Our lab dealers keep asking for a mid-priced heating magnetic stirrer, the bench hotplate that spins a bar in the liquid, with digital readouts. Teaching and quality labs would buy it, and we plan 15,000 a year. A one-litre beaker, 105 mm across, must stand wholly on the flat hot surface. I want at least 300 °C at the plate, a litre of water boiling in about 20 minutes, and 1500 rpm with the usual 25 mm bar in water. Some people put a filled bath on it, so allow 20 kg, centred.

Bench space is tight: no more than 180 wide, 310 deep and 100 mm high without the mains cord, and under 2.5 kg. People work it standing, with gloves on, and wipe it with water or ethanol. Things boil over, so it needs IP42. Rooms run from 5 to 40 °C, and the housing should stay below 70 °C even then. It runs on 230 V, class I, with a C14 inlet. It must take a five-pin DIN 12878 temperature probe and a support rod with an M10 foot. Labs leave these running overnight, so there has to be an over-temperature cut-out that the user can set and that still works if the main control fails.

Factory cost should land near €120, so spend money on the plate and the safety, not on machining. We do assembly, wiring and test ourselves and have a small machine shop. Around us are the usual suppliers: sheet metal and presswork, turned parts, plastics and rubber moulders, foundries, extruders, powder metal, technical ceramics, labels, springs, and electronics houses.

# The design

## What the brief means in numbers

- **Heat:** a litre from 20 to 100 °C takes 4.19 × 80 = 335 kJ. In 20 minutes that is 280 W into the water. Much of the heat misses the beaker, so I take a 600 W heater, which draws 600 / 230 = 2.6 A.
- **Load:** 20 kg centred is 196 N, or 65 N on each of three supports. For strength I take 250 N.
- **Temperature:** I aim for 340 °C at the plate, with electronics a few centimetres below it.
- **Stirring:** the magnetic pull falls quickly with distance, so every layer between magnets and liquid must earn its thickness.

## Keeping hands and spills apart

| Choice | Taken | Alternative | Why the alternative loses |
|---|---|---|---|
| Controls | sloping panel ahead of the plate | upright face under the plate | at the 100 mm height limit the face would be about 69 mm high and would fit knobs and readouts, but plate drips and heat come down over the hand |
| Plate | thin stainless skin on cast aluminium | 5.8 mm solid stainless | conductivity × thickness is 16 × 5.8 = 93, against 16 × 0.8 + 96 × 5 = 493: five times worse at evening out the heat |
| Field | two magnets on a motor shaft | fixed coils | coils add their own heat in the place I am trying to cool |
| Legs | ceramic sleeve round an M4 screw | solid 8 mm stainless | it conducts about 2.8 times as much heat |
| Body | two aluminium die castings | moulded plastic | plastic neither spreads the heat nor carries the earth |

The panel costs depth, which the brief allows. The knob centres lie more than 90 mm ahead of the plate's edge. A ridge behind the panel turns spills to the sides.

## Fifteen millimetres from magnet to beaker

The plate is 135 mm across with a 4 mm edge radius, so 127 mm is flat. From the magnets upward the stack is:

- 1.5 mm running clearance
- 0.5 mm cap
- 6 mm insulation
- 1.2 mm air
- 5 mm aluminium
- 0.8 mm steel

That makes 15 mm, all of it non-magnetic. The 1.2 mm of air matters because the plate sinks under load.

The magnets are samarium-cobalt, 20 × 10 mm, one pole up and one down, 34 mm apart on a steel carrier. At 1700 rpm each pulls outward with 0.026 kg × 0.017 m × 178² = 14 N, which pockets and adhesive hold. The carrier sweeps 58 mm and clears its well by 1.9 mm.

## Holding a 340 °C plate over a cool box

The tubular heater is cast into a rib of the spreader, so no clamped joint can loosen. Three steatite legs on a 54 mm radius hold the plate. Each flange rests on a shield pan, and the pan rests on silicone grommets in the deck, so metal joins plate and housing only in the wires, though the leg screws bring some heat into the box.

Hot, each leg moves out by 54 × 21×10⁻⁶ × 315 = 0.36 mm. The pan has radial slots for this and the grommets yield. An 8 mm fibre-board ring lies in the pan under most of the heater, and a 6 mm disc covers the magnets.

## Where the water goes

The plate's rim hangs 2.8 mm below the spreader's edge and drips onto the pan's skirt, which sheds onto the deck. Openings for magnets and leads have rims 4 mm high, closed by a cap and a grommet. The rod hole is blind. A gasket squeezed by 23% closes the seam.

## A cut-out that doesn't trust the controller

Two Pt1000 sensors sit in the spreader. One serves the controller. The other is compared with a screwdriver-set potentiometer on a separate circuit, which drops a relay in the heater line. The model has the sensor, the potentiometer and their leads; the comparing circuit and the relay aren't in it yet and must be drawn before release. The limit screw is reached through the left wall, so nobody turns it by accident.

## Pieces and processes at 15,000 a year

| Piece | Material | Process | What it asks of the shape |
|---|---|---|---|
| Upper and lower housing | aluminium A380 | die casting, drilled, tapped, painted | draft, walls near 2.5 mm, cored holes |
| Shield pan | aluminium A380 | die casting | drafted skirt, bosses along the pull |
| Spreader | aluminium A380 | die-cast into the plate top and round the heater | blind M4 threads, cast sensor pockets |
| Plate top, rotor cap | stainless 304 | blanked and drawn | edge radii of five thicknesses |
| Insulation ring, disc | ceramic fibre board | cut flat | plain outlines |
| Spacers | steatite | pressed and fired | straight bore, chamfered ends |
| Magnet carrier | sintered steel | pressed, sintered, reamed, tapped | walls along the pressing |
| Motor bracket | galvanised DX51D | stamped | flat |
| Gasket, lead grommet | silicone | compression moulded | simple parting |
| Knobs, collars; rod plug | ABS; PP | injection moulded | cored, even walls |
| Overlay, window | polyester film | die-cut, the overlay printed first | wide webs |
| Two boards | FR4 | etched and assembled | mains kept to one side |

The cost aim settles the housings: castings give bosses, ribs and the curved panel in one shot, where milled or welded bodies would pay for them one by one. It also decides that the motor comes with its driver.

## Bought in

The main ones are the heater, sensors, magnets, the 24 V motor, encoders (15 N mm detents, 5 N press), displays, potentiometer, rocker switch, fused C14 inlet, probe socket, grommets, feet and screws.

## Building it as two halves

1. Cast the spreader into the plate top and round the heater; fit the sensors.
2. Fit window, overlay, grommets, cap and disc to the upper housing. Add pan, ring and legs, then the plate, and screw the legs on from inside.
3. Add the motor with its magnets, then the panel board, collars and knobs.
4. Fit the tub with switch, inlet, socket, power board and gasket.
5. Lay the top beside the tub, plug the leads, and close it with four screws from below.

## Check against the brief

| Target | Verdict |
|---|---|
| 105 mm beaker on the flat | met, 127 mm |
| 300 °C | to be tested; set for 340 °C |
| Litre boiling in 20 min | to be tested; 600 W against 280 W needed in the water |
| 1500 rpm, 25 mm bar | to be tested; motor rated 1700 rpm |
| 20 kg centred | to be tested; grommets see 65 N / 88 mm² = 0.74 MPa, and the plate may sink by about 1 mm of its 1.2 mm air gap |
| 180 × 310 × 100 mm | met: under 160 × about 280 with the probe socket's plug × 86 |
| Under 2.5 kg | met, 2.0 kg |
| Gloved, standing use | to be tested; 30 mm knobs, 62 mm apart |
| Water and ethanol | to be tested, above all on the ABS knobs, which need another plastic if they craze |
| IP42 | to be tested |
| Housing below 70 °C in a 40 °C room | missed; I estimate 80 to 90 °C with the fibre board |
| Class I, 230 V | to be tested; tub, top, plate and pan are each earthed |
| C14 inlet, M10 rod | met for fit: C14 fitted, M10 thread 13 mm deep; the boss's strength under a loaded rod must still be worked out |
| DIN 12878 probe | to be tested; a five-pin socket is fitted |
| Independent cut-out | not shown; the comparing circuit and relay must be drawn, then tested with a forced fault |
| Overnight running | not shown; motor and converter temperatures in the hot box must be worked out, then a long run made |
| Digital readouts | met, two four-digit displays |
| 15,000 a year | to be tested in a pilot run; the processes suit it |
| €120 | not costed, so quotes and assembly time must be added up before tooling; castings, a sintered carrier and bought modules serve it |

Plate and housing can both burn a hand, so the overlay needs a printed hot-surface mark, 20 mm wide, in the 35 mm to the left of the window; the print isn't in the model yet. A better insulating board would lower the housing's temperature but costs more. Even so, the heat that comes through the boards and leg screws and from the motor and electronics must be cut before release, until the housing's rise over a 40 °C room falls from up to 50 K to below 30 K. The model still lacks the changes that would do this, first a thicker insulation ring on longer legs, for which 14 mm of height is free, with the magnets raised to match. The same heat eats into the 24 V converter's margin, so its derating curve must be checked before ordering. Soft grommets keep heat out but let the plate sink, and a heavy vessel set off-centre loads one leg far more. The sinking must be worked out for both cases with hot, creeping silicone, and the grommets made stiffer or wider if the air gap would close. Long bars will fall out of step well below top speed: I estimate about 420 rpm for an 80 mm bar.

design.py (build123d, millimetres) builds the pieces and their assembly, and ends with product, the parts list, where each made piece names the folder of its shop programs. Its other words: bodies: what moves as one, the first standing still; joins: how the copies of a body hold; joints: a tree, each at 0 in the pose drawn; after: joints that move first; holds_by: the pair that keeps a setting, or hand, or load; loose: taken away before the rest moves; stops: copies that meet at the end of a range; followers: pushed along until they touch; springs: their two ends; order: each copy with the way it comes from, and how far; show: about six seconds of the product at work; comes_out: pulls right out; along: threaded on before the wire is fixed; carries: the load of its use; yearly: how many are made in a year; spec: the ratings, loads, sizes and flows of such a product; harnesses: wires and cables with their ends, holds and runs, cut to length. Part 1 of 2:

FILE: design.py
"""Hotplate stirrer: 230 V, 600 W, 340 C, 1700 rpm."""
from functools import cache
from math import cos, radians, sin, sqrt, tan

from build123d import *


# Upper housing
HALF_W, NOSE_Y, REAR_Y, DECK_Z, CORNER_R = 79, -129, 136, 59.5, 5
WALL, DECK_T, DRAFT, NOSE_LEAN, EDGE_R = 2.4, 3, 1.5, 22, 2
SEAM_NOSE_Z, SEAM_Z, KINK_Y, SEAM_GAP = 12, 51, 42, 1
PANEL_R, PANEL_CENTRE, TILT = 350, (38.5, -279), 25
RAMP_FOOT, RAMP_TOP, RAMP_RISE = (-20, 12), (-31, -25), 6.5  # y in the middle and at the sides
ROD_AT, ROD_M, ROD_PITCH, ROD_BOSS_H = (66, 123), 10, 1.5, 2.2  # M10 foot of a 12 mm support rod
ROD_THREAD, ROD_FLOOR_Z = 13, 42  # blind
CASE_SCREWS = [(x * side, y, z) for x, y, z in ((58, -115, 17), (52, 108, 44)) for side in (-1, 1)]
PLUG_D, PLUG_H, PLUG_L, PLUG_RIBS = 14.5, 3.2, 10.5, 60
TOP_EARTHS, TUB_EARTHS = [(30, 90, 46), (0, -30, 49)], [(5, 104, 17), (22, 92, 17)]
LUG_T, LOCK_T, TAB_L = 0.8, 0.5, 12
PITCH, M4_HOLE, LIMIT_HOLE = {3: 0.5, 4: 0.7, ROD_M: ROD_PITCH}, 4.5, 8

# Panel, measured on its face from the line of the knobs
PANEL_X, KNOB_PITCH, KNOB_S = 11, 62, -1
OVERLAY_W, OVERLAY_S, OVERLAY_DIP, FILM = 148, (-26, 62), 7.5, 0.5
WINDOW, WINDOW_S, WINDOW_LAP, WINDOW_T = (100, 16), 33, 2, 0.75
KNOB_D, KNOB_TOP, KNOB_H, KNOB_WALL, COLLAR_D, COLLAR_H, PUSH = 30, 11.5, 5.5, 2, 35, 4.7, 0.5
SHAFT_D, SHAFT_L, SHAFT_FLAT, FLAT_L, BUSH_D, BUSH_L, ENCODER_H = 6, 15, 1.5, 7, 7, 7, 6.5  # 12 mm encoder
KNOB_HUB_D, KNOB_HUB_L, BUSH_HOLE, COLLAR_BORE, COLLAR_SEAT, COLLAR_FLOOR = 8.2, 5.5, 7.5, 16, -1, 0.3
PCB, PANEL_PCB_H, DISPLAY_X, DISPLAY_PITCH = 1.6, -12, 13, 52
LAMP_X, LAMP_PITCH = -36, 4.6  # heating, probe and set point, behind the window's left end
PANEL_PCB = [(-36, -12), (51, -12), (51, 5), (66, 5), (66, 56), (-60, 56), (-60, 8), (-36, 8)]
PANEL_SCREWS = [(-50, 46), (59, 50)]
POT_X, POT_S, POT_AXIS, POT_TURN = -60, 24, 6.5, 270
LINK = ["+5V", "GND", "HEAT", "ENABLE", "PWM", "TACHO", "T1", "T2", "PROBE", "COLD", "LIMIT", "HOT"]  # the lead between the boards

# Heating plate and shield pan
PLATE_Y, PLATE_D, PLATE_Z, PLATE_EDGE_R, PLATE_H, SKIN = 50.5, 135, 86, 4, 7, 0.8
PAN_D, PAN_Z, PAN_WALL, SKIRT_D, SKIRT_Z = 132, 63, 2, 145, 67
LIP_D, LIP_Z, SEAT_H, PAN_GAP = 128.5, 78.2, 1, 2.5  # the pan's lip stands well within the plate's drip edge
SPREADER_T, SPREADER_RIM_T, RIB_W, RIB_Z, BOSS_D, BOSS_THREAD = 5, 3.4, 10.5, 74.5, 9, 7.8
HEATER_D, HEATER_R, HEATER_Z, HEATER_GAP, ELBOW_R, COLD_END_Z = 6.5, 44, 80, 26, 7.5, 69.5  # gap: degrees to each side
LEG_R, LEG_ANGLES, SPACER_D, FLANGE_D, FLANGE_T, GROWTH = 54, (90, 210, 330), 8, 11, 2, 0.4  # the legs move out as the plate heats
MOUNT_D, MOUNT_HOLE, MOUNT_SQUEEZE, WASHER_T = 16, 12, 0.4, 1
BOND_R, BOND_ANGLE, PAN_BOND_Z = 55, 35, 71  # earth screws of plate and pan, to each side of the leads
FIBRE_D, FIBRE_HOLE, FIBRE_T, FIBRE_GAP, DISC_D, DISC_T = 122, 72, 8, 43, 70, 6  # gap: degrees to each side
WELL_D, RIM_H, CAP_T, CAP_CLEAR, CAP_EDGE_R, SEALANT = 62, 4, 0.5, 1.5, 2.5, 0.15
LEAD_Y, LEAD_SLOT, LEAD_HOLE, GROMMET_HEAD, GROMMET_WALL = -46, (36, 16), 1.6, 1.5, 2
SENSOR, SENSORS, EARTH_HOLES = (3.5, 16, 1.6), [(-2.75, -42), (2.75, -42)], [(5, -50.5), (-5, -50.5)]

# Drive
MOTOR_D, MOTOR_L, MOTOR_Z, MOTOR_PCD, PILOT_D, AXLE_D, AXLE_FLAT = 52, 28, 49, 25, 16, 5, 0.5
BRACKET, BRACKET_T, BRACKET_HOLES = (84, 48), 1.5, (72, 36)
MAGNET_D, MAGNET_H, MAGNET_PITCH, MAGNET_TOP = 20, 10, 34, 71  # one north pole up, one south
CARRIER_W, CARRIER_T, POCKET, HUB_D, HUB_H = 24, 4, 1, 14, 6

# Lower housing
FLOOR_Z, FLOOR_HALF_W, FLOOR_Y, TUB_WALL, BEAD, BEAD_H, LIP_H = 4, 66, (-123, 133), 2.5, 1.5, 2.5, 2.5
GROOVE, GROOVE_H, GASKET, SQUEEZE = (0.9, 3), 1.2, (1, 2.7), 0.65  # groove and gasket, in from the outside
FEET = [(x, y) for x in (-56, 56) for y in (-98, 122)]
POWER_PCB, POWER_AT = (110, 110), (3, 23, 13)
POWER_TONGUE = (77, 13)  # at the front right, under the converter and clear of the mains switch
POWER_HOLES = [(-50, -50), (-50, 50), (50, -50), (50, 50), (-39, 26)]  # the last holds it on the thermal pad
TRIAC_AT, THERMAL_PAD, PEDESTAL_Z = (-39, 0), (22, 22, 5), 9  # the tub cools the triac
SWITCH_AT, SWITCH_CUT, BAY_DRAFT, ROCK = (-66.5, -48, 15.5), (19.2, 13), 1, 24
INLET_X, INLET_CUT, SOCKET_X, SOCKET_D, SOCKET_FLAT, SOCKET_Z, DIN_D = -22, (27.4, 31.4), 25, 18, 0.8, 26, 13.2
SWITCH_TABS, INLET_TABS = [(x, y) for x in (-5, 5) for y in (-3.5, 3.5)], [(-7, -2), (7, -2), (0, 10)]
CLIPS, CLIP_BORE, CLIP_T, CLIP_REACH = [(-63, -2, 22), (-63, 62, 22)], 5.3, 0.8, 6.7  # for the mains lead

# What clicks in the encoders and the mains switch
DOME_D, DOME_T, DOME_RISE, DOME_PRELOAD, DOME_Z, PIP_D = 9, 0.085, 0.3, 0.03, 1, 1
ROTOR_D, ROTOR_Z, ROTOR_H, DETENTS, CREST_R, FLUTE_R, BALL_D = 9.6, 2, 3.6, 24, 5, 5.4, 2.5
COIL_D, COIL_WIRE, COIL_FITTED, COIL_BORE = 2.4, 0.35, 5.5, 2.6  # 7 active coils, 7.5 long when free, 5 N as fitted
POLES, HEEL, STEM, PLUNGER_D, PLUNGER_L = (-3, 3), (7.2, -1.5), (4, 9.8, 5.4), 2.5, 3.2
BLADE_L, BLADE_W, BLADE_T, BLADE_Z, BLADE_SLOPE = 8, 3, 0.5, -6.3, 12

KNOBS = [(PANEL_X + side * KNOB_PITCH / 2, KNOB_S) for side in (-1, 1)]
DISPLAYS = [(DISPLAY_X + side * DISPLAY_PITCH / 2, WINDOW_S) for side in (-1, 1)]
LAMPS = [(LAMP_X, WINDOW_S + k * LAMP_PITCH) for k in (1, 0, -1)]
LEGS = [(LEG_R * cos(radians(a)), LEG_R * sin(radians(a))) for a in LEG_ANGLES]
PLATE_BOND, PAN_BOND = [(side * BOND_R * sin(radians(BOND_ANGLE)), -BOND_R * cos(radians(BOND_ANGLE))) for side in (1, -1)]
ELBOW = Rot(0, 0, HEATER_GAP) * Pos(-ELBOW_R, -HEATER_R)
COLD_ENDS = [(side * ELBOW.position.X, ELBOW.position.Y) for side in (-1, 1)]
SPREADER_Z, SEAT_Z, CAP_Z = PLATE_Z - SKIN - SPREADER_T, PAN_Z + PAN_WALL + SEAT_H, MAGNET_TOP + CAP_CLEAR + CAP_T
SENSOR_Z, FOOT_Z, RIM_Z = SPREADER_Z + 0.3, DECK_Z - DECK_T - (PAN_Z - DECK_Z), DECK_Z + RIM_H
BOARD_SCREWS = [(POWER_AT[0] + x, POWER_AT[1] + y, POWER_AT[2]) for x, y in POWER_HOLES]
CARRIER_Z = MAGNET_TOP - MAGNET_H + POCKET - CARRIER_T
PEDESTAL_AT = (POWER_AT[0] + TRIAC_AT[0], POWER_AT[1] + TRIAC_AT[1] + 5, PEDESTAL_Z)
REAR_LEAN = (REAR_Y - BEAD - FLOOR_Y[1]) / (SEAM_Z - SEAM_GAP - BEAD_H - FLOOR_Z)
PANEL = Plane((0, PANEL_CENTRE[0] - PANEL_R * sin(radians(TILT)), PANEL_CENTRE[1] + PANEL_R * cos(radians(TILT))),
              x_dir=(1, 0, 0), z_dir=(0, -sin(radians(TILT)), cos(radians(TILT))))
REAR = Plane((0, FLOOR_Y[1] + REAR_LEAN * (SOCKET_Z - FLOOR_Z), SOCKET_Z), x_dir=(-1, 0, 0), z_dir=(0, 1, -REAR_LEAN))
LEFT = Plane(SWITCH_AT, x_dir=(0, -1, 0), z_dir=(-1, 0, -tan(radians(BAY_DRAFT))))
POT_AT = PANEL.from_local_coords((POT_X, POT_S, PANEL_PCB_H - PCB - POT_AXIS))
PIP_Z = DOME_Z + DOME_RISE + DOME_T - DOME_PRELOAD
CONTACT_Z = PIP_Z - PUSH - DOME_T
BALL_X = CREST_R * cos(radians(180 / DETENTS)) - sqrt((BALL_D / 2) ** 2 - (CREST_R * sin(radians(180 / DETENTS))) ** 2)
BALL_OUT = COIL_FITTED + sqrt((BALL_D / 2) ** 2 - (COIL_D / 2 - COIL_WIRE) ** 2)  # it sits in the spring's end coil
DETENT = Pos(BALL_X - BALL_OUT, 0, ROTOR_Z + ROTOR_H / 2) * Rot(0, 90, 0)  # the spring's seat, facing the ball
RIDGE = [(x, BLADE_Z - abs(x) * tan(radians(BLADE_SLOPE))) for x in (BLADE_L / 2, 0, -BLADE_L / 2)]
PLUNGER_REACH = (-BLADE_Z * cos(radians(BLADE_SLOPE)) - PLUNGER_D / 2) / cos(radians(ROCK / 2 + BLADE_SLOPE)) + PLUNGER_D / 2
TOGGLES = [Pos(0, y, PLUNGER_L + COIL_FITTED - PLUNGER_REACH) * Rot(180, 0, 0) for y in POLES]  # the springs' seats, facing the blades
ROCKER_AT = LEFT.location * Rot(0, ROCK / 2, 0)
DETENT_SEATS, TOGGLE_SEATS = [PANEL.location * Pos(x, s, PANEL_PCB_H) * DETENT for x, s in KNOBS], [ROCKER_AT * at for at in TOGGLES]
UP, DOWN = (0, 0, 1), (0, 0, -1)
ROD_SOCKET = (Plane((*ROD_AT, DECK_Z + ROD_BOSS_H), z_dir=DOWN), ROD_M, ROD_THREAD)
ON_FLOOR, HANGING = (Align.CENTER, Align.CENTER, Align.MIN), (Align.CENTER, Align.CENTER, Align.MAX)


def grid(pitch, x=0, y=0):
    return [(x + i * pitch[0] / 2, y + j * pitch[1] / 2) for i in (-1, 1) for j in (-1, 1)]


def half_width(z):
    return HALF_W - (z - SEAM_NOSE_Z) * tan(radians(DRAFT))


def seam_z(y):
    return min(SEAM_Z, SEAM_NOSE_Z + (SEAM_Z - SEAM_NOSE_Z) * (y - NOSE_Y) / (KINK_Y - NOSE_Y))


def under_seam(lift=0):
    """All that lies below the upper housing's edge, raised by lift."""
    with BuildPart() as part:
        with BuildSketch(Plane.YZ):
            Polygon((-200, -60), (200, -60), *[(y, seam_z(y) + lift) for y in (200, KINK_Y, -200)], align=None)
        extrude(amount=150, both=True)
    return part.part


def seam_band(inset, low, high, corners=(NOSE_Y, KINK_Y, REAR_Y)):
    """A plate with the outline of the seam, bent like it, from low to high above it."""
    side = [(half_width(seam_z(y)) - inset, min(max(y, NOSE_Y + inset), REAR_Y - inset)) for y in corners]
    with BuildPart() as part:
        with BuildSketch() as plan:
            Polygon(*side, *[(-x, y) for x, y in side[::-1]], align=None)
            fillet([v for v in plan.vertices() if abs(v.Y - KINK_Y) > 1], CORNER_R - inset)
        extrude(amount=PLATE_Z)
        add(under_seam(high), mode=Mode.INTERSECT)
        add(under_seam(low), mode=Mode.SUBTRACT)
    return part.part


def seam_ring(outer, inner, low, high):
    with BuildPart() as ring:
        add(seam_band(outer, low, high))
        add(seam_band(inner, low - 1, high + 1), mode=Mode.SUBTRACT)
    return ring.part


def taper(d, h, draft=DRAFT):
    """A boss or pin, d across at z = 0, that widens toward z = h."""
    with BuildPart() as part:
        with BuildSketch(Plane.XZ):
            Polygon((0, 0), (d / 2, 0), (d / 2 + abs(h) * tan(radians(draft)), h), (0, h), align=None)
        revolve(axis=Axis.Z)
    return part.part


def tapped(m, depth):
    """A blind thread from z = 0 upward, with its tap drill's run-out."""
    core, end = (m - PITCH[m]) / 2, depth + 1.5 * PITCH[m]
    with BuildPart() as part:
        with BuildSketch(Plane.XZ):
            Polygon((0, 0), (m / 2, 0), (m / 2, depth), (core, depth), (core, end), (0, end + 0.6 * core), align=None)
        revolve(axis=Axis.Z)
    return part.part


def flatted(d, flat):
    with BuildSketch() as sketch:
        Circle(d / 2)
        with Locations((0, d - flat)):
            Rectangle(d, d, mode=Mode.SUBTRACT)
    return sketch.sketch


def lead_slot(grow=0):
    with BuildSketch() as sketch:
        with Locations((0, LEAD_Y)):
            SlotOverall(LEAD_SLOT[0] + 2 * grow, LEAD_SLOT[1] + 2 * grow)
    return sketch.sketch


# Panel
def overlay_outline(grow=0):
    x, low, high = OVERLAY_W / 2 + grow, OVERLAY_S[0] - grow, OVERLAY_S[1] + grow
    with BuildSketch() as sketch:
        with BuildLine():
            Polyline((-x, high), (-x, low), (x, low), (x, high))
            ThreePointArc((x, high), (0, high - OVERLAY_DIP), (-x, high))
        make_face()
        fillet(sketch.vertices(), 2.5 + grow)
    return sketch.sketch


def window_outline(grow=0):
    with BuildSketch() as sketch:
        with Locations((PANEL_X, WINDOW_S)):
            RectangleRounded(WINDOW[0] + 2 * grow, WINDOW[1] + 2 * grow, 0.6)
    return sketch.sketch


def overlay_blank():
    with BuildSketch() as sketch:
        add(overlay_outline())
        add(window_outline(), mode=Mode.SUBTRACT)
        with Locations(*KNOBS):
            Circle(COLLAR_D / 2 + 0.3, mode=Mode.SUBTRACT)
    return sketch.sketch


def layer(outline, top, bottom):
    """A layer of the curved panel between two depths, in the panel's own coordinates."""
    with BuildPart() as part:
        with BuildSketch(Plane.YZ):
            with Locations((0, -PANEL_R)):
                Circle(PANEL_R - top)
                Circle(PANEL_R - bottom, mode=Mode.SUBTRACT)
        extrude(amount=HALF_W, both=True)
        extrude(outline, amount=20, both=True, mode=Mode.INTERSECT)
    return part.part


def make_overlay():
    return layer(overlay_blank(), 0, FILM)


def make_window():
    return layer(window_outline(WINDOW_LAP), FILM, FILM + WINDOW_T)


def make_knob():
    """Its rim stands on z = 0."""
    ceiling = KNOB_H - KNOB_WALL
    with BuildPart() as knob:
        add(taper(KNOB_D, KNOB_H, -DRAFT))
        fillet(knob.edges().sort_by(Axis.Z)[-1], 0.6)
        add(taper(KNOB_D - 2 * KNOB_WALL, ceiling, -DRAFT), mode=Mode.SUBTRACT)
        with BuildSketch(Plane.XY.offset(ceiling - KNOB_HUB_L)):
            add(flatted(KNOB_HUB_D, SHAFT_FLAT))  # hub
        extrude(amount=KNOB_HUB_L + 0.5, taper=-0.7)
        fillet(knob.faces().filter_by(Plane.XY).sort_by(Axis.Z)[-2].edges(), 0.4)
        with BuildSketch(Plane.XY.offset(ceiling)):
            add(flatted(SHAFT_D - 0.1, SHAFT_FLAT))
        extrude(amount=-KNOB_HUB_L, mode=Mode.SUBTRACT)
        with BuildSketch(Plane.XY.offset(ceiling - 0.5)):  # slit into two jaws, which a spring ring closes on the shaft
            Rectangle(KNOB_HUB_D + 1, 1)
        extrude(amount=-KNOB_HUB_L, taper=-2, mode=Mode.SUBTRACT)
    return knob.part


def make_knob_collar():
    """The flared base under a knob; it is stuck in its recess by a floor that clears the encoder's nut."""
    r, top, bore = COLLAR_D / 2, KNOB_D / 2 - 0.2, COLLAR_BORE / 2
    with BuildPart() as collar:
        with BuildSketch(Plane.XZ) as section:
            with BuildLine():
                Polyline((top + 0.2, COLLAR_H - 1.4), (top, COLLAR_H), (top - 1.4, COLLAR_H), (top - 1.6, COLLAR_FLOOR), (bore, COLLAR_FLOOR),
                         (bore, COLLAR_SEAT), (r, COLLAR_SEAT), (r - 0.1, 0.7))
                RadiusArc((r - 0.1, 0.7), (top + 0.2, COLLAR_H - 1.4), 3.5)
            make_face()
            fillet(section.vertices().group_by(Axis.Y)[-1] + section.vertices().group_by(Axis.Y)[1].sort_by(Axis.X)[-1:], 0.5)
        revolve(axis=Axis.Z)
    return collar.part


# Upper housing
def ramp(drop):
    """The air over the deck, and over the dished ramp that rises to the ridge."""
    with BuildPart() as part:
        for z, (middle, side) in ((DECK_Z, RAMP_FOOT), (DECK_Z + RAMP_RISE, RAMP_TOP)):
            y, x = middle + 1.2 * (side - middle), HALF_W + 6
            with BuildSketch(Plane.XY.offset(z - drop)):
                with BuildLine():
                    ThreePointArc((-x, y), (0, middle), (x, y))
                    Polyline((x, y), (x, REAR_Y + 10), (-x, REAR_Y + 10), (-x, y))
                make_face()
        loft(ruled=True)
        extrude(part.faces().sort_by(Axis.Z)[-1], amount=20)
    return part.part


@cache
def wedge(inside=False):
    """The upper housing's outer form or the room in it, both running on below the seam."""
    wall, lean = (WALL, -DRAFT) if inside else (0, NOSE_LEAN)
    rear = lambda z: REAR_Y - wall - (z - SEAM_Z) * tan(radians(DRAFT))
    nose = lambda z: NOSE_Y + wall - (z - SEAM_NOSE_Z) * tan(radians(lean))
    with BuildPart() as part:
        with BuildSketch(Plane.YZ):
            Polygon((nose(0), 0), (rear(0), 0), (rear(PLATE_Z), PLATE_Z), (nose(PLATE_Z), PLATE_Z), align=None)
            with Locations(PANEL_CENTRE):
                Circle(PANEL_R - wall, mode=Mode.INTERSECT)
            Polygon((KINK_Y, 0), (rear(0), 0), (rear(PLATE_Z), PLATE_Z), (KINK_Y, PLATE_Z), align=None)
        extrude(amount=HALF_W + 2, both=True)
        add(ramp(DECK_T if inside else 0), mode=Mode.SUBTRACT)
        if not inside:
            across = [e for e in part.edges() if e.bounding_box().size.X > HALF_W and RAMP_TOP[0] - 2 < e.center().Y < RAMP_FOOT[1]]
            fillet(across, 5)
        with BuildSketch(Plane.XZ):
            Polygon(*[(side * (half_width(z) - wall), z) for side, z in ((-1, 0), (1, 0), (1, PLATE_Z), (-1, PLATE_Z))], align=None)
        extrude(amount=2 * REAR_Y, both=True, mode=Mode.INTERSECT)
        fillet([e for e in part.edges() if e.bounding_box().min.Z < 1 < e.bounding_box().max.Z], CORNER_R - wall)
        flanks = [f for f in part.faces() if f.bounding_box().min.Z < 1]
        fillet([e for f in flanks for e in f.edges() if e.bounding_box().min.Z > 1], 1 if inside else EDGE_R)
    return part.part


def upper_threads():
    """Mouth, metric size and depth of the blind threads."""
    return ([(Plane(at), 4, 8) for at in CASE_SCREWS + TOP_EARTHS]
            + [(Plane((x, y, MOTOR_Z + BRACKET_T)), 3, 5.5) for x, y in grid(BRACKET_HOLES, y=PLATE_Y)]
            + [(Plane(PANEL.from_local_coords((x, s, PANEL_PCB_H)), z_dir=PANEL.z_dir), 3, 5.2) for x, s in PANEL_SCREWS])


def sloped_boss(x, s, h, d):
    """A boss that leaves the die along z and ends parallel to the panel, h from its face."""
    end = Plane(PANEL.from_local_coords((x, s, h)), z_dir=PANEL.z_dir)
    with BuildPart() as boss:
        with BuildSketch(Plane(end.origin - (0, 1.5, d / 2))):
            SlotCenterToCenter(3, d, rotation=90)
        extrude(amount=20, taper=-DRAFT)
        split(bisect_by=end)
    return boss.part


@cache
def upper_room():
    """The air in and under the casting, round its bosses and ribs."""
    with BuildPart() as room:
        add([wedge(inside=True), under_seam()])
        for mouth, m, depth in upper_threads()[:-len(PANEL_SCREWS)]:
            with Locations(mouth):
                add(taper(2 * m + 0.2, 25), mode=Mode.SUBTRACT)
                if m == 4:
                    add(taper(3.1, depth, -2))  # cored lead for the drill
        add([sloped_boss(x, s, PANEL_PCB_H, 6) for x, s in PANEL_SCREWS], mode=Mode.SUBTRACT)
        add([sloped_boss(x, s, PANEL_PCB_H + ENCODER_H, 11) for x, s in KNOBS], mode=Mode.SUBTRACT)
        with BuildSketch(Plane((*ROD_AT, 0), x_dir=(1, 0, 0), z_dir=(0, -1, 0))):  # the rod's boss narrows with the tub's wall
            r = ROD_M / 2 + 3
            Polygon((0, ROD_FLOOR_Z), (r - 2.5, ROD_FLOOR_Z), (r, SEAM_Z + 1), (r + 0.2, DECK_Z), (0, DECK_Z), align=None)
        revolve(axis=Axis((*ROD_AT, 0), UP), mode=Mode.SUBTRACT)
        with BuildSketch(Plane((ROD_AT[0] + r, ROD_AT[1], SEAM_Z + 1.5))):  # ties it to the wall
            Rectangle(5, 8)
        extrude(amount=8, taper=-2, mode=Mode.SUBTRACT)
        for y, length in ((PLATE_Y + BRACKET_HOLES[1] / 2, 42), (CASE_SCREWS[-1][1], 26)):  # ribs from the bosses to the walls
            with BuildSketch(Plane((0, y, SEAM_Z + 2.5))):
                with GridLocations(2 * (HALF_W - 1) - length, 0, 2, 1):
                    Rectangle(length, 1.8)
            extrude(amount=8, taper=-2, mode=Mode.SUBTRACT)
    return room.part


@cache
def upper_casting():
    with BuildPart() as casting:
        add(wedge())
        for outline, depth in ((overlay_outline(0.4), FILM), (window_outline(WINDOW_LAP + 0.3), FILM + WINDOW_T)):
            floor = layer(outline, 0, depth).faces().sort_by(SortBy.AREA)[-2:].sort_by(Axis.Z)[0]
            add(Solid.extrude(PANEL * floor, (0, 0, 3)), mode=Mode.SUBTRACT)
        with Locations(PANEL), Locations(*[(x, s, COLLAR_SEAT) for x, s in KNOBS]):
            Cylinder(COLLAR_D / 2 + 0.2, 2, align=ON_FLOOR, mode=Mode.SUBTRACT)
        with BuildSketch(Plane((0, PLATE_Y, DECK_Z))):  # rims for the lead grommet and the rotor cap
            add(lead_slot(WALL))
        extrude(amount=RIM_H, taper=3)
        fillet(casting.faces().filter_by(Plane.XY).sort_by_distance((0, REAR_Y - 9, DECK_Z))[0].inner_wires().edges(), 0.6)
        with Locations((0, PLATE_Y, DECK_Z)):
            add(taper(WELL_D + 2 * WALL, RIM_H, -3))
        r, flare = ROD_M / 2 + 2, ROD_BOSS_H
        with BuildSketch(Plane((*ROD_AT, DECK_Z), x_dir=(1, 0, 0), z_dir=(0, -1, 0))):
            with BuildLine():
                Polyline((r + flare, 0), (r + flare, -1), (0, -1), (0, flare), (r, flare))
                RadiusArc((r, flare), (r + flare, 0), -1.5 * flare)
            make_face()
        revolve(axis=Axis((*ROD_AT, 0), (0, 0, 1)))
        add(upper_room(), mode=Mode.SUBTRACT)
        with BuildSketch(Plane(PANEL.from_local_coords((PANEL_X, WINDOW_S, -3)) - (0, 0, 6))):
            RectangleRounded(WINDOW[0] - 1, WINDOW[1] - 2, 1)
        extrude(amount=12, taper=-2, mode=Mode.SUBTRACT)
        with BuildSketch(Plane((0, PLATE_Y, DECK_Z - 2 * WALL))):
            Circle(WELL_D / 2 - 0.2)
            add(lead_slot(-0.2))
        extrude(amount=RIM_H + 2 * WALL, taper=-2, mode=Mode.SUBTRACT)
        with Locations((*ROD_AT, DECK_Z + ROD_BOSS_H - ROD_THREAD - 2)):  # cored lead for the drill
            add(taper(ROD_M - 2.8, ROD_THREAD + 3, 2), mode=Mode.SUBTRACT)
    return casting.part


def make_upper_housing():
    with BuildPart() as housing:
        add(upper_casting())
        for mouth, m, depth in upper_threads() + [ROD_SOCKET]:
            with Locations(mouth):
                add(tapped(m, depth), mode=Mode.SUBTRACT)
        with Locations(*[(x, PLATE_Y + y, DECK_Z) for x, y in LEGS]):
            Hole(MOUNT_HOLE / 2, DECK_T + 0.5)
        with Locations(PANEL), Locations(*KNOBS):
            Cylinder(BUSH_HOLE / 2, 16, mode=Mode.SUBTRACT)
        with Locations((-HALF_W, POT_AT.Y, POT_AT.Z)):  # for the limit screw
            Cylinder(LIMIT_HOLE / 2, 10, rotation=(0, 90, 0), mode=Mode.SUBTRACT)
    return housing.part


def make_rod_plug():
    with BuildPart() as plug:
        with BuildSketch():
            flutes = [(PLUG_D / 2 - 0.25 * (k % 2), radians(180 * k / PLUG_RIBS)) for k in range(2 * PLUG_RIBS)]
            Polygon(*[(r * cos(a), r * sin(a)) for r, a in flutes], align=None)
        extrude(amount=PLUG_H - 0.4)
        with Locations((0, 0, PLUG_H - 0.4)):
            Cone(PLUG_D / 2 - 0.3, PLUG_D / 2 - 0.8, 0.4, align=ON_FLOOR)
        Cylinder(ROD_M / 2, PLUG_L, align=HANGING)  # M10
        chamfer(plug.edges().sort_by(Axis.Z)[0], 0.8)
        with Locations((0, 0, 1)):
            add(taper(5.5, -PLUG_L - 1), mode=Mode.SUBTRACT)
        fillet(plug.edges().filter_by(GeomType.CIRCLE).sort_by(SortBy.RADIUS)[0], 1)
    return plug.part


# Lower housing
def hull(inset=0, lift=0):
    """The tub's flared form, from its floor to the underside of its bead."""
    top = lift - SEAM_GAP - BEAD_H
    with BuildSketch(Plane((0, sum(FLOOR_Y) / 2, FLOOR_Z + lift))) as floor:
        RectangleRounded(2 * (FLOOR_HALF_W - inset), FLOOR_Y[1] - FLOOR_Y[0] - 2 * inset, CORNER_R + 1 - inset)
    halves = floor.sketch.faces()[0].split(Plane.XZ.offset(-KINK_Y), Keep.BOTH)
    rims = seam_band(BEAD + inset, top, top + 1).faces().filter_by(lambda f: f.normal_at().Z < -0.9).sort_by(Axis.Y)
    with BuildPart() as part:
        for low, high in zip(halves, rims):
            with BuildPart() as half:
                loft([low, high], ruled=True)
                fillet([e for e in half.edges().group_by(Axis.Z)[0] if abs(e.center().Y - KINK_Y) > 1], 1 if inset else 2)
    return part.part


def switch_bay(grow=0):
    """The flat recess for the mains switch."""
    with BuildPart() as part:
        with BuildSketch(Plane(LEFT.from_local_coords((0, FLOOR_Z - 1 - SWITCH_AT[2], 0)) - (15, 0, 0))):
            Rectangle(30 + 2 * grow, SWITCH_CUT[0] + 7 + 2 * grow)
        extrude(amount=30, taper=BAY_DRAFT)
        add(under_seam(-SEAM_GAP - (0 if grow else BEAD_H)), mode=Mode.INTERSECT)
    return part.part


def tub_windows(reach=2):
    """What the die's two slides pierce."""
    with BuildPart() as rear:
        with BuildSketch(Plane.XZ.offset(-REAR.origin.Y - reach)):
            with Locations((INLET_X, SOCKET_Z)):
                RectangleRounded(*INLET_CUT, 1)
            with Locations((SOCKET_X, SOCKET_Z)):
                add(flatted(SOCKET_D + 0.5, SOCKET_FLAT))
        extrude(amount=reach + 2 * TUB_WALL)
    with BuildPart() as left:
        with BuildSketch(Plane.YZ.offset(SWITCH_AT[0] - reach)):
            with Locations(SWITCH_AT[1:]):
                RectangleRounded(*SWITCH_CUT, 0.5)
        extrude(amount=reach + 2 * TUB_WALL)
    return rear.part, left.part


def screw_wells():
    """The wells for the housing screws, from below."""
    with BuildPart() as part:
        for x, y, z in CASE_SCREWS:
            with Locations((x, y, z - BEAD_H)):
                add(taper(9, FLOOR_Z - z, 2))
    return part.part


@cache
def tub_room():
    """The air in the tub, round the switch's bay and the bosses for the mains lead's clips."""
    with BuildPart() as room:
        add(hull(TUB_WALL, BEAD_H))
        add(seam_band(BEAD + TUB_WALL, -SEAM_GAP, LIP_H))
        add(switch_bay(TUB_WALL), mode=Mode.SUBTRACT)
        add(seam_ring(*GROOVE, -SEAM_GAP - GROOVE_H, -SEAM_GAP))
        for x, y, z in CLIPS:
            with BuildSketch(Plane((x - 4, y, z))):
                SlotCenterToCenter(8, 6)
            extrude(amount=FLOOR_Z - z, taper=-1, mode=Mode.SUBTRACT)
    return room.part


def lower_threads():
    """Mouth, metric size and depth of the blind threads."""
    return [(Plane(at, z_dir=DOWN), 4, 8) for at in TUB_EARTHS] + [(Plane(at, z_dir=DOWN), 3, 5.2) for at in BOARD_SCREWS + CLIPS]


@cache
def lower_casting():
    with BuildPart() as tub:
        add(seam_band(0, -SEAM_GAP - BEAD_H, -SEAM_GAP, corners=(NOSE_Y, REAR_Y)))
        rim = [e for e in tub.faces().filter_by(lambda f: f.normal_at().Z < -0.9).edges() if abs(e.center().Y - KINK_Y) > 1]
        fillet(rim, BEAD - 0.2)
        add(seam_band(GROOVE[1], -SEAM_GAP, LIP_H - SEAM_GAP))  # locating lip
        with Locations((*ROD_AT, SEAM_Z - SEAM_GAP)):
            Box(24, 32, LIP_H + 1, align=ON_FLOOR, mode=Mode.SUBTRACT)  # room for the rod's boss
        add(hull())
        add(tub_room(), mode=Mode.SUBTRACT)
        add(switch_bay(), mode=Mode.SUBTRACT)
        floor = FLOOR_Z + BEAD_H - 1
        for x, y, z in CASE_SCREWS:
            with Locations((x, y, z)):
                add(taper(9 + 2 * 2, floor - z, 2))
        for mouth, m, _ in lower_threads()[:-len(CLIPS)]:
            with Locations(mouth):
                add(taper(2 * m + 0.2, mouth.origin.Z - floor, 2))
        with BuildSketch(Plane(PEDESTAL_AT)):
            RectangleRounded(THERMAL_PAD[0] - 4, THERMAL_PAD[1] - 4, 2)
        extrude(amount=floor - PEDESTAL_Z, taper=-5)
        fillet([e for wire in tub.faces().filter_by(Plane.XY).sort_by_distance((0, 0, floor + 1))[0].inner_wires() for e in wire.edges()], 1)
        add([screw_wells(), *tub_windows()], mode=Mode.SUBTRACT)
        with Locations(*TUB_EARTHS):
            add(taper(3.1, -8, -2), mode=Mode.SUBTRACT)  # cored lead for the drill
    return tub.part


def make_lower_housing():
    with BuildPart() as tub:
        add(lower_casting())
        for mouth, m, depth in lower_threads():
            with Locations(mouth):
                add(tapped(m, depth), mode=Mode.SUBTRACT)
        with Locations(*CASE_SCREWS):
            Hole(M4_HOLE / 2, BEAD_H)
    return tub.part


def make_gasket():
    """Soft silicone, 30 Shore A, squeezed by 23% when the bosses meet."""
    return seam_ring(*GASKET, -SEAM_GAP - GROOVE_H, SQUEEZE)


# Heating plate, about its own axis and at its height
def plate_form(inset=0, drop=0):
    """The outside of the plate, or of what lies inset within it."""
    with BuildPart() as part:
        with Locations((0, 0, PLATE_Z - inset)):
            Cylinder(PLATE_D / 2 - inset, PLATE_H - inset + drop, align=HANGING)
        fillet(part.edges().sort_by(Axis.Z)[-1], PLATE_EDGE_R - inset)
    return part.part


def make_plate_top():
    """Its rim hangs below the spreader and outside the pan, as a drip edge."""
    with BuildPart() as top:
        add(plate_form())
        add(plate_form(SKIN), mode=Mode.SUBTRACT)
    return top.part


def make_heater():
    """Bought: a sheathed ring, its cold ends turned down and sealed with glass."""
    with BuildPart() as heater:
        with BuildLine() as path:
            ends = [Line((x, y, COLD_END_Z), (x, y, HEATER_Z - ELBOW_R)) for x, y in COLD_ENDS]
            bends = [TangentArc(end @ 1, (side * HEATER_R * sin(radians(HEATER_GAP)), -HEATER_R * cos(radians(HEATER_GAP)), HEATER_Z), tangent=UP)
                     for side, end in zip((-1, 1), ends)]
            ThreePointArc(bends[0] @ 1, (0, HEATER_R, HEATER_Z), bends[1] @ 1)
        with BuildSketch(Plane(ends[0] @ 0)):
            Circle(HEATER_D / 2)
        sweep(path=path.wire())
    return heater.part


def spreader_casting():
    """Cast into the plate top and round the heater."""
    rim, root = PLATE_Z - SKIN - SPREADER_RIM_T, PLATE_Z - SKIN - 2
    with BuildPart() as spreader:
        add(plate_form(SKIN))
        split(bisect_by=Plane.XY.offset(rim))
        with Locations((0, 0, SPREADER_Z)):
            add(taper(2 * HEATER_R + 2, root - SPREADER_Z, 60))
        with BuildSketch(Plane.YZ.rotated((0, 0, HEATER_GAP + 180))) as rib:
            with Locations((HEATER_R, RIB_Z)):
                Trapezoid(RIB_W + 1.2, root - RIB_Z, 86, rotation=180, align=(Align.CENTER, Align.MAX))
            fillet(rib.vertices().group_by(Axis.Y)[0], 3)
        revolve(axis=Axis.Z, revolution_arc=360 - 2 * HEATER_GAP)
        with BuildPart() as elbows:
            with BuildSketch(Plane(ELBOW * Pos(ELBOW_R / 2, 0, HEATER_Z - ELBOW_R))):
                SlotCenterToCenter(ELBOW_R, RIB_W + 0.5)
            extrude(amount=root - HEATER_Z + ELBOW_R, taper=-4)
            fillet(elbows.edges().group_by(Axis.Z)[0], 1.5)
            mirror(about=Plane.YZ)
        with BuildSketch(Plane.XY.offset(RIB_Z)):  # bosses, tied to the rib
            for at in map(Vector, [*LEGS, PLATE_BOND]):
                SlotCenterPoint(at - at.normalized() * BOSS_D / 2, at, BOSS_D)
        extrude(amount=root - RIB_Z, taper=-4)
        with BuildSketch(Plane.XY.offset(SENSOR_Z + SENSOR[2])):
            with Locations(*[(x, y + SENSOR[1] / 2 - 2) for x, y in SENSORS]):
                RectangleRounded(SENSOR[0] + 0.3, SENSOR[1] + 0.3, 0.8)
        extrude(amount=-SENSOR[2] - 1, taper=-3, mode=Mode.SUBTRACT)
        add(make_heater(), mode=Mode.SUBTRACT)
    return spreader.part


def make_spreader():
    with BuildPart() as spreader:
        add(spreader_casting())
        with Locations(*[(*at, RIB_Z) for at in [*LEGS, PLATE_BOND]]):
            add(tapped(4, BOSS_THREAD), mode=Mode.SUBTRACT)
    return spreader.part


def make_insulation():
    """A ring that lies on the pan's three seats, clear of its floor, and is open at the leads."""
    with BuildPart() as ring:
        with BuildSketch() as sketch:
            Circle(FIBRE_D / 2)
            Circle(FIBRE_HOLE / 2, mode=Mode.SUBTRACT)
            gap = FIBRE_D * tan(radians(FIBRE_GAP))
            Polygon((0, 0), (-gap, -FIBRE_D), (gap, -FIBRE_D), align=None, mode=Mode.SUBTRACT)
            with PolarLocations(LEG_R + FLANGE_D, len(LEGS), LEG_ANGLES[0]):
                SlotCenterToCenter(2 * FLANGE_D, FLANGE_D + 1, mode=Mode.SUBTRACT)
        extrude(amount=FIBRE_T)
    return ring.part


def make_insulation_disc():
    """Lies on the rotor cap, clear of the ring and the spreader, which sink under load."""
    with BuildPart() as disc:
        Cylinder(DISC_D / 2, DISC_T, align=ON_FLOOR)
    return disc.part


def cap_form(inset=0, drop=0):
    """The outside of the rotor cap, or of what lies inset within it."""
    with BuildPart() as part:
        with Locations((0, 0, CAP_Z - inset)):
            Cylinder(WELL_D / 2 + WALL + SEALANT + CAP_T - inset, CAP_Z - DECK_Z - SEALANT - inset + drop, align=HANGING)
        fillet(part.edges().sort_by(Axis.Z)[-1], CAP_EDGE_R - inset)
    return part.part


def make_rotor_cap():
    """Shuts the magnets' well against heat, spills and vapour."""
    with BuildPart() as cap:
        add(cap_form())
        add(cap_form(CAP_T), mode=Mode.SUBTRACT)
    return cap.part


def make_spacer():
    """A steatite leg, screwed tight to the spreader; its length below the flange sets the squeeze of the mount."""
    with BuildPart() as spacer:
        with Locations((0, 0, FOOT_Z)):
            Cylinder(SPACER_D / 2, RIB_Z - FOOT_Z, align=ON_FLOOR)
        chamfer(spacer.edges().filter_by(GeomType.CIRCLE), 0.2)
        with Locations((0, 0, SEAT_Z)):
            Cylinder(FLANGE_D / 2, FLANGE_T, align=ON_FLOOR)
        Hole(4.3 / 2, RIB_Z)
    return spacer.part


def pan_casting():
    r, rim, lip, floor = PAN_D / 2, SKIRT_D / 2, LIP_D / 2, PAN_Z + PAN_WALL
    with BuildPart() as pan:
        with BuildSketch(Plane.XZ) as section:
            Polygon((0, PAN_Z), (lip - 0.2, PAN_Z), (lip + 0.3, SKIRT_Z + 1.8), (rim, SKIRT_Z), (rim - 0.2, SKIRT_Z + 1.4), (r + 0.2, SKIRT_Z + 4),
                    (r, LIP_Z - 2.2), (lip, LIP_Z), (lip - 1.3, LIP_Z), (lip - 2, floor), (0, floor), align=None)
            fillet([v for v in section.vertices() if v.X > 1 and v.Y < floor + 0.1], 1.2)
            fillet([v for v in section.vertices() if lip < v.X < r + 1 and SKIRT_Z < v.Y < SKIRT_Z + 5], 1)
        revolve(axis=Axis.Z)
        with Locations(*[(*at, SEAT_Z) for at in LEGS]):
            add(taper(FLANGE_D + 3, -SEAT_H, 20))
        with Locations((*PAN_BOND, PAN_BOND_Z)):
            add(taper(BOSS_D - 0.8, floor - PAN_BOND_Z, 3))
            add(taper(3.1, floor - PAN_BOND_Z, -2), mode=Mode.SUBTRACT)  # cored lead for the drill
        with BuildSketch(Plane.XY.offset(PAN_Z)):  # it drains round the rotor cap and the lead grommet
            Circle(WELL_D / 2 + WALL + CAP_T + PAN_GAP)
            add(lead_slot(WALL + PAN_GAP - 1))
            with Locations((0, -WELL_D / 2 - 5)):
                Rectangle(LEAD_SLOT[0], 15)
            with PolarLocations(LEG_R, len(LEGS), LEG_ANGLES[0]):  # the legs centre it and slide in it
                SlotCenterToCenter(2 * GROWTH, SPACER_D + 0.3)
        extrude(amount=SEAT_Z - PAN_Z, mode=Mode.SUBTRACT)
    return pan.part


def make_shield_pan():
    with BuildPart() as pan:
        add(pan_casting())
        with Locations((*PAN_BOND, PAN_BOND_Z)):
            Hole(2)  # M4
    return pan.part


def make_lead_grommet():
    """Seals the deck round the plate's leads, and grips them."""
    with BuildPart() as grommet:
        with BuildSketch(Plane.XY.offset(RIM_Z)):
            add(lead_slot(1.6))
        extrude(amount=GROMMET_HEAD)
        with BuildSketch(Plane.XY.offset(RIM_Z)):
            add(lead_slot(0.45))
        extrude(amount=-RIM_H - 2, taper=2)
        with BuildSketch(Plane.XY.offset(RIM_Z - GROMMET_WALL)):
            add(lead_slot(0.2 - GROMMET_WALL))
        extrude(amount=-RIM_H, mode=Mode.SUBTRACT)
        with Locations(*[(*at, RIM_Z) for at in COLD_ENDS + SENSORS + EARTH_HOLES]):
            Hole(LEAD_HOLE / 2)
    return grommet.part


# Drive
def bracket_holes():
    return ([((0, 0), PILOT_D + 0.2)] + [(at, 3.4) for at in grid(BRACKET_HOLES)]
            + [(at, 3.4) for at in grid((MOTOR_PCD / sqrt(2),) * 2)])


def make_motor_bracket():
    """Hangs the motor under the deck."""
    with BuildPart() as bracket:
        with BuildSketch():
            RectangleRounded(*BRACKET, 6)
            for at, d in bracket_holes():
                with Locations(at):
                    Circle(d / 2, mode=Mode.SUBTRACT)
        extrude(amount=BRACKET_T)
    return bracket.part


def carrier_outline():
    with BuildSketch() as sketch:
        SlotCenterToCenter(MAGNET_PITCH, CARRIER_W)
    return sketch.sketch


def carrier_blank():
    """An iron yoke that closes the magnets' flux."""
    with BuildPart() as carrier:
        extrude(carrier_outline(), amount=CARRIER_T)
        Cylinder(HUB_D / 2, HUB_H, align=HANGING)
        with Locations((-MAGNET_PITCH / 2, 0, CARRIER_T), (MAGNET_PITCH / 2, 0, CARRIER_T)):
            Hole(MAGNET_D / 2 + 0.1, POCKET)
        Hole(AXLE_D / 2 - 0.1)
    return carrier.part


def make_magnet_carrier():
    with BuildPart() as carrier:
        add(carrier_blank())
        Hole(AXLE_D / 2 + 0.01)
        with BuildSketch(Plane.XZ):
            with Locations((0, -HUB_H / 2)):
                Circle(1.5)  # M3 set screw
        extrude(amount=-HUB_D, mode=Mode.SUBTRACT)
    return carrier.part


# Boards
def board(outline, holes):
    with BuildPart() as part:
        with BuildSketch() as sketch:
            Polygon(*outline, align=None)
            fillet(sketch.vertices(), 2)
            with Locations(*holes):
                Circle(1.6, mode=Mode.SUBTRACT)
        extrude(amount=PCB)
    return part.part


def make_display_board():
    with BuildPart() as part:
        add(board(PANEL_PCB, PANEL_SCREWS))
        with Locations(*[(x + side * 5.6, s) for x, s in KNOBS for side in (-1, 1)]):
            Hole(1.3)  # for the encoders' lugs
    return part.part


def make_power_board():
    a, b, c, d = grid(POWER_PCB)
    left, front = c[0] - POWER_TONGUE[0], c[1] - POWER_TONGUE[1]
    return board([a, (left, a[1]), (left, front), (c[0], front), d, b], POWER_HOLES)


def make_screw(d, length, head_d, head_h):
    with BuildPart() as screw:
        Cylinder(head_d / 2, head_h, align=ON_FLOOR)
        fillet(screw.edges().sort_by(Axis.Z)[-1], head_h / 2)
        Cylinder(d / 2, length, align=HANGING)
    return screw.part


def make_pin(d, length):
    with BuildPart() as pin:
        Cylinder(d / 2, length, align=HANGING)
    return pin.part


def make_nut(d, flats, h):
    with BuildPart() as nut:
        with BuildSketch():
            RegularPolygon(flats / 2, 6, major_radius=False)
            Circle(d / 2, mode=Mode.SUBTRACT)
        extrude(amount=h)
    return nut.part


def make_washer(d):
    with BuildPart() as washer:
        Cylinder(d / 2, WASHER_T, align=ON_FLOOR)
        Hole(4.3 / 2)
    return washer.part


def make_plate_mount():
    """A grommet in the deck, drawn free: it seals the leg, yields to its growth and keeps the pan off the housing."""
    with BuildPart() as mount:
        with Locations((0, 0, DECK_Z)):
            Cylinder(MOUNT_D / 2, PAN_Z - DECK_Z + MOUNT_SQUEEZE, align=ON_FLOOR)
            Cylinder(MOUNT_HOLE / 2, DECK_T, align=HANGING)
        mirror(about=Plane.XY.offset(DECK_Z - DECK_T / 2))
        Hole(SPACER_D / 2 - 0.1, PLATE_Z)
    return mount.part


def make_cable_clip():
    with BuildPart() as clip:
        with BuildSketch():
            Circle(3.5)
            Rectangle(CLIP_REACH, 7, align=(Align.MIN, Align.CENTER))
            Circle(1.7, mode=Mode.SUBTRACT)
        extrude(amount=2 * CLIP_T)
        with Locations(Pos(CLIP_REACH, 0, CLIP_BORE / 2 + CLIP_T + 0.1) * Rot(90, 0, 0)):
            Cylinder(CLIP_BORE / 2 + CLIP_T, 6.8)
            Hole(CLIP_BORE / 2)
    return clip.part


def make_lamp():
    with BuildPart() as lamp:
        Cylinder(1.5, 5.2, align=ON_FLOOR)
        fillet(lamp.edges().sort_by(Axis.Z)[-1], 1.4)
        Cylinder(1.9, 1, align=ON_FLOOR)
    return lamp.part


def make_lock_washer():
    with BuildPart() as washer:
        with BuildSketch():
            Circle(4)
            Circle(4.3 / 2, mode=Mode.SUBTRACT)
            with PolarLocations(4, 8):
                Rectangle(2, 1, mode=Mode.SUBTRACT)
        extrude(amount=LOCK_T)
    return washer.part


def make_earth_tab():
    with BuildPart() as tab:
        with BuildSketch():
            Circle(4)
            Rectangle(TAB_L, 4.8, align=(Align.MIN, Align.CENTER))
            Circle(4.3 / 2, mode=Mode.SUBTRACT)
        extrude(amount=LUG_T)
    return tab.part


def make_thermal_pad():
    with BuildPart() as pad:
        Box(*THERMAL_PAD, align=ON_FLOOR)
    return pad.part


def make_magnet():
    with BuildPart() as magnet:
        Cylinder(MAGNET_D / 2, MAGNET_H, align=ON_FLOOR)
    return magnet.part


def make_foot():
    with BuildPart() as foot:
        Cone(5.9, 7, FLOOR_Z, align=HANGING)
    return foot.part

def make_sensor():
    with BuildPart() as sensor:
        with BuildSketch():
            with Locations((0, SENSOR[1] / 2 - 2)):
                RectangleRounded(*SENSOR[:2], 0.8)
        extrude(amount=SENSOR[2])
        Cylinder(1.5, SENSOR_Z - COLD_END_Z, align=HANGING)
    return sensor.part


def make_motor():
    with BuildPart() as motor:
        Cylinder(MOTOR_D / 2, MOTOR_L, align=HANGING)
        chamfer(motor.edges().filter_by(GeomType.CIRCLE), 1)
        with Locations(*grid((MOTOR_PCD / sqrt(2),) * 2)):
            Hole(1.5, 6)
        Cylinder(PILOT_D / 2, BRACKET_T, align=ON_FLOOR)
        with Locations((0, 0, BRACKET_T)):
            Hole(AXLE_D / 2 + 0.03, MOTOR_L - 2)
    return motor.part


def make_motor_shaft():
    with BuildPart() as shaft:
        with Locations((0, 0, 3)):
            Cylinder(AXLE_D / 2, MOTOR_L - 1, align=HANGING)
        extrude(flatted(AXLE_D, AXLE_FLAT), amount=CARRIER_Z + CARRIER_T - MOTOR_Z)
    return shaft.part


def make_encoder():
    with BuildPart() as encoder:
        Box(12, 12, ENCODER_H, align=ON_FLOOR)
        Cylinder(BUSH_D / 2, ENCODER_H + BUSH_L, align=ON_FLOOR)
        with Locations((0, 0, DOME_Z)):
            Cylinder(SHAFT_D / 2 + 0.03, 20, align=ON_FLOOR, mode=Mode.SUBTRACT)
            Cylinder(DOME_D / 2 + 0.05, ROTOR_Z, align=ON_FLOOR, mode=Mode.SUBTRACT)
            Cylinder(DOME_D / 2 - 0.2, DOME_Z - CONTACT_Z, align=HANGING, mode=Mode.SUBTRACT)  # its floor is the contact
        with BuildSketch(Plane.XY.offset(ROTOR_Z - PUSH)):  # the ball clicks round these flutes, and slides along them in a press
            flutes = [(CREST_R if k % 2 else FLUTE_R, radians(180 * k / DETENTS)) for k in range(2 * DETENTS)]
            Polygon(*[(r * cos(a), r * sin(a)) for r, a in flutes], align=None)
        extrude(amount=ROTOR_H + PUSH, mode=Mode.SUBTRACT)
    return encoder.part


def make_encoder_shaft():
    top = ENCODER_H + SHAFT_L
    with BuildPart() as shaft:
        with Locations((0, 0, ROTOR_Z)):
            Cylinder(SHAFT_D / 2, top - FLAT_L - ROTOR_Z, align=ON_FLOOR)
            Cylinder(ROTOR_D / 2, ROTOR_H, align=ON_FLOOR)
            Cylinder(PIP_D / 2, ROTOR_Z - PIP_Z, align=HANGING)
        with Locations(DETENT):
            Cylinder(COIL_BORE / 2, ROTOR_D, align=ON_FLOOR, mode=Mode.SUBTRACT)
        with BuildSketch(Plane.XY.offset(top)):
            add(flatted(SHAFT_D, SHAFT_FLAT))
        extrude(amount=-FLAT_L)
    return shaft.part


def make_dome_spring():
    """Drawn free: it lies on its rim, and the shaft's pip snaps it through onto the contact."""
    r = DOME_D / 2
    with BuildPart() as dome:
        with BuildSketch(Plane.XZ):
            with BuildLine():
                under, over = [TangentArc((0, DOME_RISE + z), (r, z), tangent=(1, 0)) for z in (0, DOME_T)]
                Line(under @ 0, over @ 0)
                Line(under @ 1, over @ 1)
            make_face()
        revolve(axis=Axis.Z)
    return dome.part


def make_coil():
    with BuildPart() as coil:
        Cylinder(COIL_D / 2, COIL_FITTED, align=ON_FLOOR)
        Hole(COIL_D / 2 - COIL_WIRE)
    return coil.part


def make_detent_ball():
    with BuildPart() as ball:
        Sphere(BALL_D / 2)
    return ball.part


def make_knob_ring():
    with BuildPart() as ring:
        with BuildSketch():
            add(flatted(KNOB_HUB_D + 1, SHAFT_FLAT))
            add(flatted(KNOB_HUB_D, SHAFT_FLAT), mode=Mode.SUBTRACT)
            with Locations((KNOB_HUB_D / 2, 0)):
                Rectangle(2, 1, mode=Mode.SUBTRACT)
        extrude(amount=3)
    return ring.part


def make_display():
    with BuildPart() as display:
        Box(40.2, 12.8, 7, align=ON_FLOOR)
        with BuildSketch(Plane.XY.offset(7)):
            with GridLocations(10.16, 0, 4, 1):
                with Locations(*[(0.14 * y, y) for y in (-4.6, 0, 4.6)]):
                    Rectangle(3.8, 0.9)
                with Locations(*[(x + 0.14 * y, y) for x, y in grid((5, 4.6))]):
                    Rectangle(0.9, 3.5, rotation=-8)
        extrude(amount=-0.4, mode=Mode.SUBTRACT)
    return display.part


def make_pot():
    """Its axis is z, and its mounting face z = 0."""
    with BuildPart() as pot:
        with Locations((0, POT_AXIS)):
            Box(9.5, POT_AXIS + 4.8, 7, align=(Align.CENTER, Align.MAX, Align.MAX))
        Cylinder(BUSH_D / 2, 5, align=ON_FLOOR)
        with Locations((0, 0, 5)):
            Hole(SHAFT_D / 2 + 0.03, 10)
    return pot.part


def make_pot_shaft():
    with BuildPart() as shaft:
        with Locations((0, 0, SHAFT_L)):
            Cylinder(SHAFT_D / 2, SHAFT_L + 5, align=HANGING)
            Box(SHAFT_D, 1, 1.5, align=HANGING, mode=Mode.SUBTRACT)
    return shaft.part


def make_limit_seal():
    """Pushed into the wall from outside, and over the limit screw's end; drawn free."""
    with BuildPart() as sleeve:
        Cylinder(LIMIT_HOLE / 2 + 1.2, 0.8, align=ON_FLOOR)
        Cylinder(LIMIT_HOLE / 2 + 0.15, 6, align=HANGING)
        Hole(SHAFT_D / 2 - 0.1)
    return sleeve.part


def snap_in(cut, depth, bezel):
    """The body of a part that snaps into a window, made for the tub's wall; its spring barbs are drawn solid."""
    with BuildPart() as part:
        with BuildSketch():
            RectangleRounded(cut[0] - 0.2, cut[1] - 0.2, 1)
        extrude(amount=-depth)
        Box(cut[0] + bezel, cut[1] + bezel, 2, align=ON_FLOOR)
        x, barb_at = cut[0] / 2, TUB_WALL + 0.1
        with BuildSketch(Plane.XZ):
            Polygon((-x - 0.7, -barb_at), (-x + 0.2, -barb_at - 5), (x - 0.2, -barb_at - 5), (x + 0.7, -barb_at), align=None)
        extrude(amount=3, both=True)
    return part.part


def make_switch():
    ledge = Vector(HEEL).rotate(Axis.Z, -ROCK / 2).Y  # the rocker's heels stop on it
    with BuildPart() as switch:
        add(snap_in(SWITCH_CUT, 13, 2))
        with BuildSketch(Plane.XZ):
            Polygon((BLADE_L / 2, 0), (-BLADE_L / 2, 0), *[(x, z - BLADE_T) for x, z in RIDGE[::-1]], align=None)
            with Locations((0, ledge)):
                Rectangle(16.4, 8, align=(Align.CENTER, Align.MIN))
        extrude(amount=5.1, both=True, mode=Mode.SUBTRACT)
        Cylinder(1.03, 12, rotation=(90, 0, 0), mode=Mode.SUBTRACT)
        with Locations(*[(x, y, -13) for x, y in SWITCH_TABS]):
            Box(4.8, 0.8, 7, align=HANGING)
    return switch.part


def make_rocker():
    with BuildPart() as rocker:
        with BuildSketch(Plane.XZ):
            Polygon((-HEEL[0], HEEL[1]), HEEL, (6.5, 4), (0, 3.2), (-6.5, 4), align=None)
        extrude(amount=STEM[1] / 2, both=True)
        Cylinder(1, 11.8, rotation=(90, 0, 0))
        Box(*STEM, align=HANGING)
        with Locations(*TOGGLES):
            Cylinder(COIL_BORE / 2, COIL_FITTED + PLUNGER_L, align=ON_FLOOR, mode=Mode.SUBTRACT)
    return rocker.part


def make_plunger():
    with BuildPart() as plunger:
        with Locations((0, 0, PLUNGER_L - PLUNGER_D / 2)):
            Cylinder(PLUNGER_D / 2, PLUNGER_L - PLUNGER_D / 2, align=HANGING)
            Sphere(PLUNGER_D / 2)
    return plunger.part


def make_contact_blade():
    with BuildPart() as blade:
        with BuildSketch(Plane.XZ):
            Polygon(*RIDGE, *[(x, z - BLADE_T) for x, z in RIDGE[::-1]], align=None)
        extrude(amount=BLADE_W / 2, both=True)
    return blade.part


def make_inlet():
    """IEC 60320 C14: pins 4 x 2, 14 apart, the earth 4 off and longer; a drawer for two fuses below."""
    with BuildPart() as inlet:
        add(snap_in(INLET_CUT, 19, 3.2))
        with BuildSketch(Plane.XY.offset(2)) as mouth:
            with Locations((0, 5)):
                Rectangle(24.5, 16.5)
            chamfer(mouth.vertices().group_by(Axis.Y)[-1], 4.5)
        extrude(amount=-17, mode=Mode.SUBTRACT)
        for x, y, length in ((-7, 3, 12), (7, 3, 12), (0, 7, 15)):
            with Locations((x, y, -15)):
                Box(2, 4, length, align=ON_FLOOR)
        with Locations((0, -10, 2)):
            Box(24, 9, 1, align=ON_FLOOR)
        with Locations(*[(x, y, -19) for x, y in INLET_TABS]):
            Box(4.8, 0.8, 7, align=HANGING)
    return inlet.part


def make_probe_socket():
    """Round five-pin socket for a DIN 12878 thermometer."""
    with BuildPart() as socket:
        Cylinder(SOCKET_D / 2 + 2, 2, align=ON_FLOOR)
        extrude(flatted(SOCKET_D, SOCKET_FLAT), amount=-13)
        with Locations((0, 0, 2)):
            Hole(DIN_D / 2 + 0.05, 9)
    return socket.part


def make_contact_plug():
    with BuildPart() as plug:
        Cylinder(DIN_D / 2, 8.5, align=HANGING)
        Cylinder(8, 10, align=ON_FLOOR)
        fillet(plug.edges().sort_by(Axis.Z)[-1], 2)
    return plug.part


if __name__ == "__main__":
    m3, m4, lock = make_screw(3, 6, 5.6, 2.4), make_screw(4, 8, 8, 3.1), make_lock_washer()
    spacer, mount, washer, spring, m4x30 = make_spacer(), make_plate_mount(), make_washer(MOUNT_D), make_washer(9), make_screw(4, 30, 8, 3.1)
    sensor, lamp, clip = make_sensor(), make_lamp(), make_cable_clip()
    knob, encoder, encoder_shaft, display, magnet, foot = make_knob(), make_encoder(), make_encoder_shaft(), make_display(), make_magnet(), make_foot()
    collar, ring, bush_nut = make_knob_collar(), make_knob_ring(), make_nut(BUSH_D, 10, 2)
    dome, coil, ball, plunger, blade = make_dome_spring(), make_coil(), make_detent_ball(), make_plunger(), make_contact_blade()
    plate, panel, upward = Location((0, PLATE_Y, 0)), PANEL.location, Rot(180, 0, 0)
    pot = Plane(POT_AT, x_dir=-PANEL.y_dir, z_dir=(-1, 0, 0)).location
    socket = REAR.location * Pos(-SOCKET_X, 0)
    legs = [plate * Pos(*at) for at in LEGS]
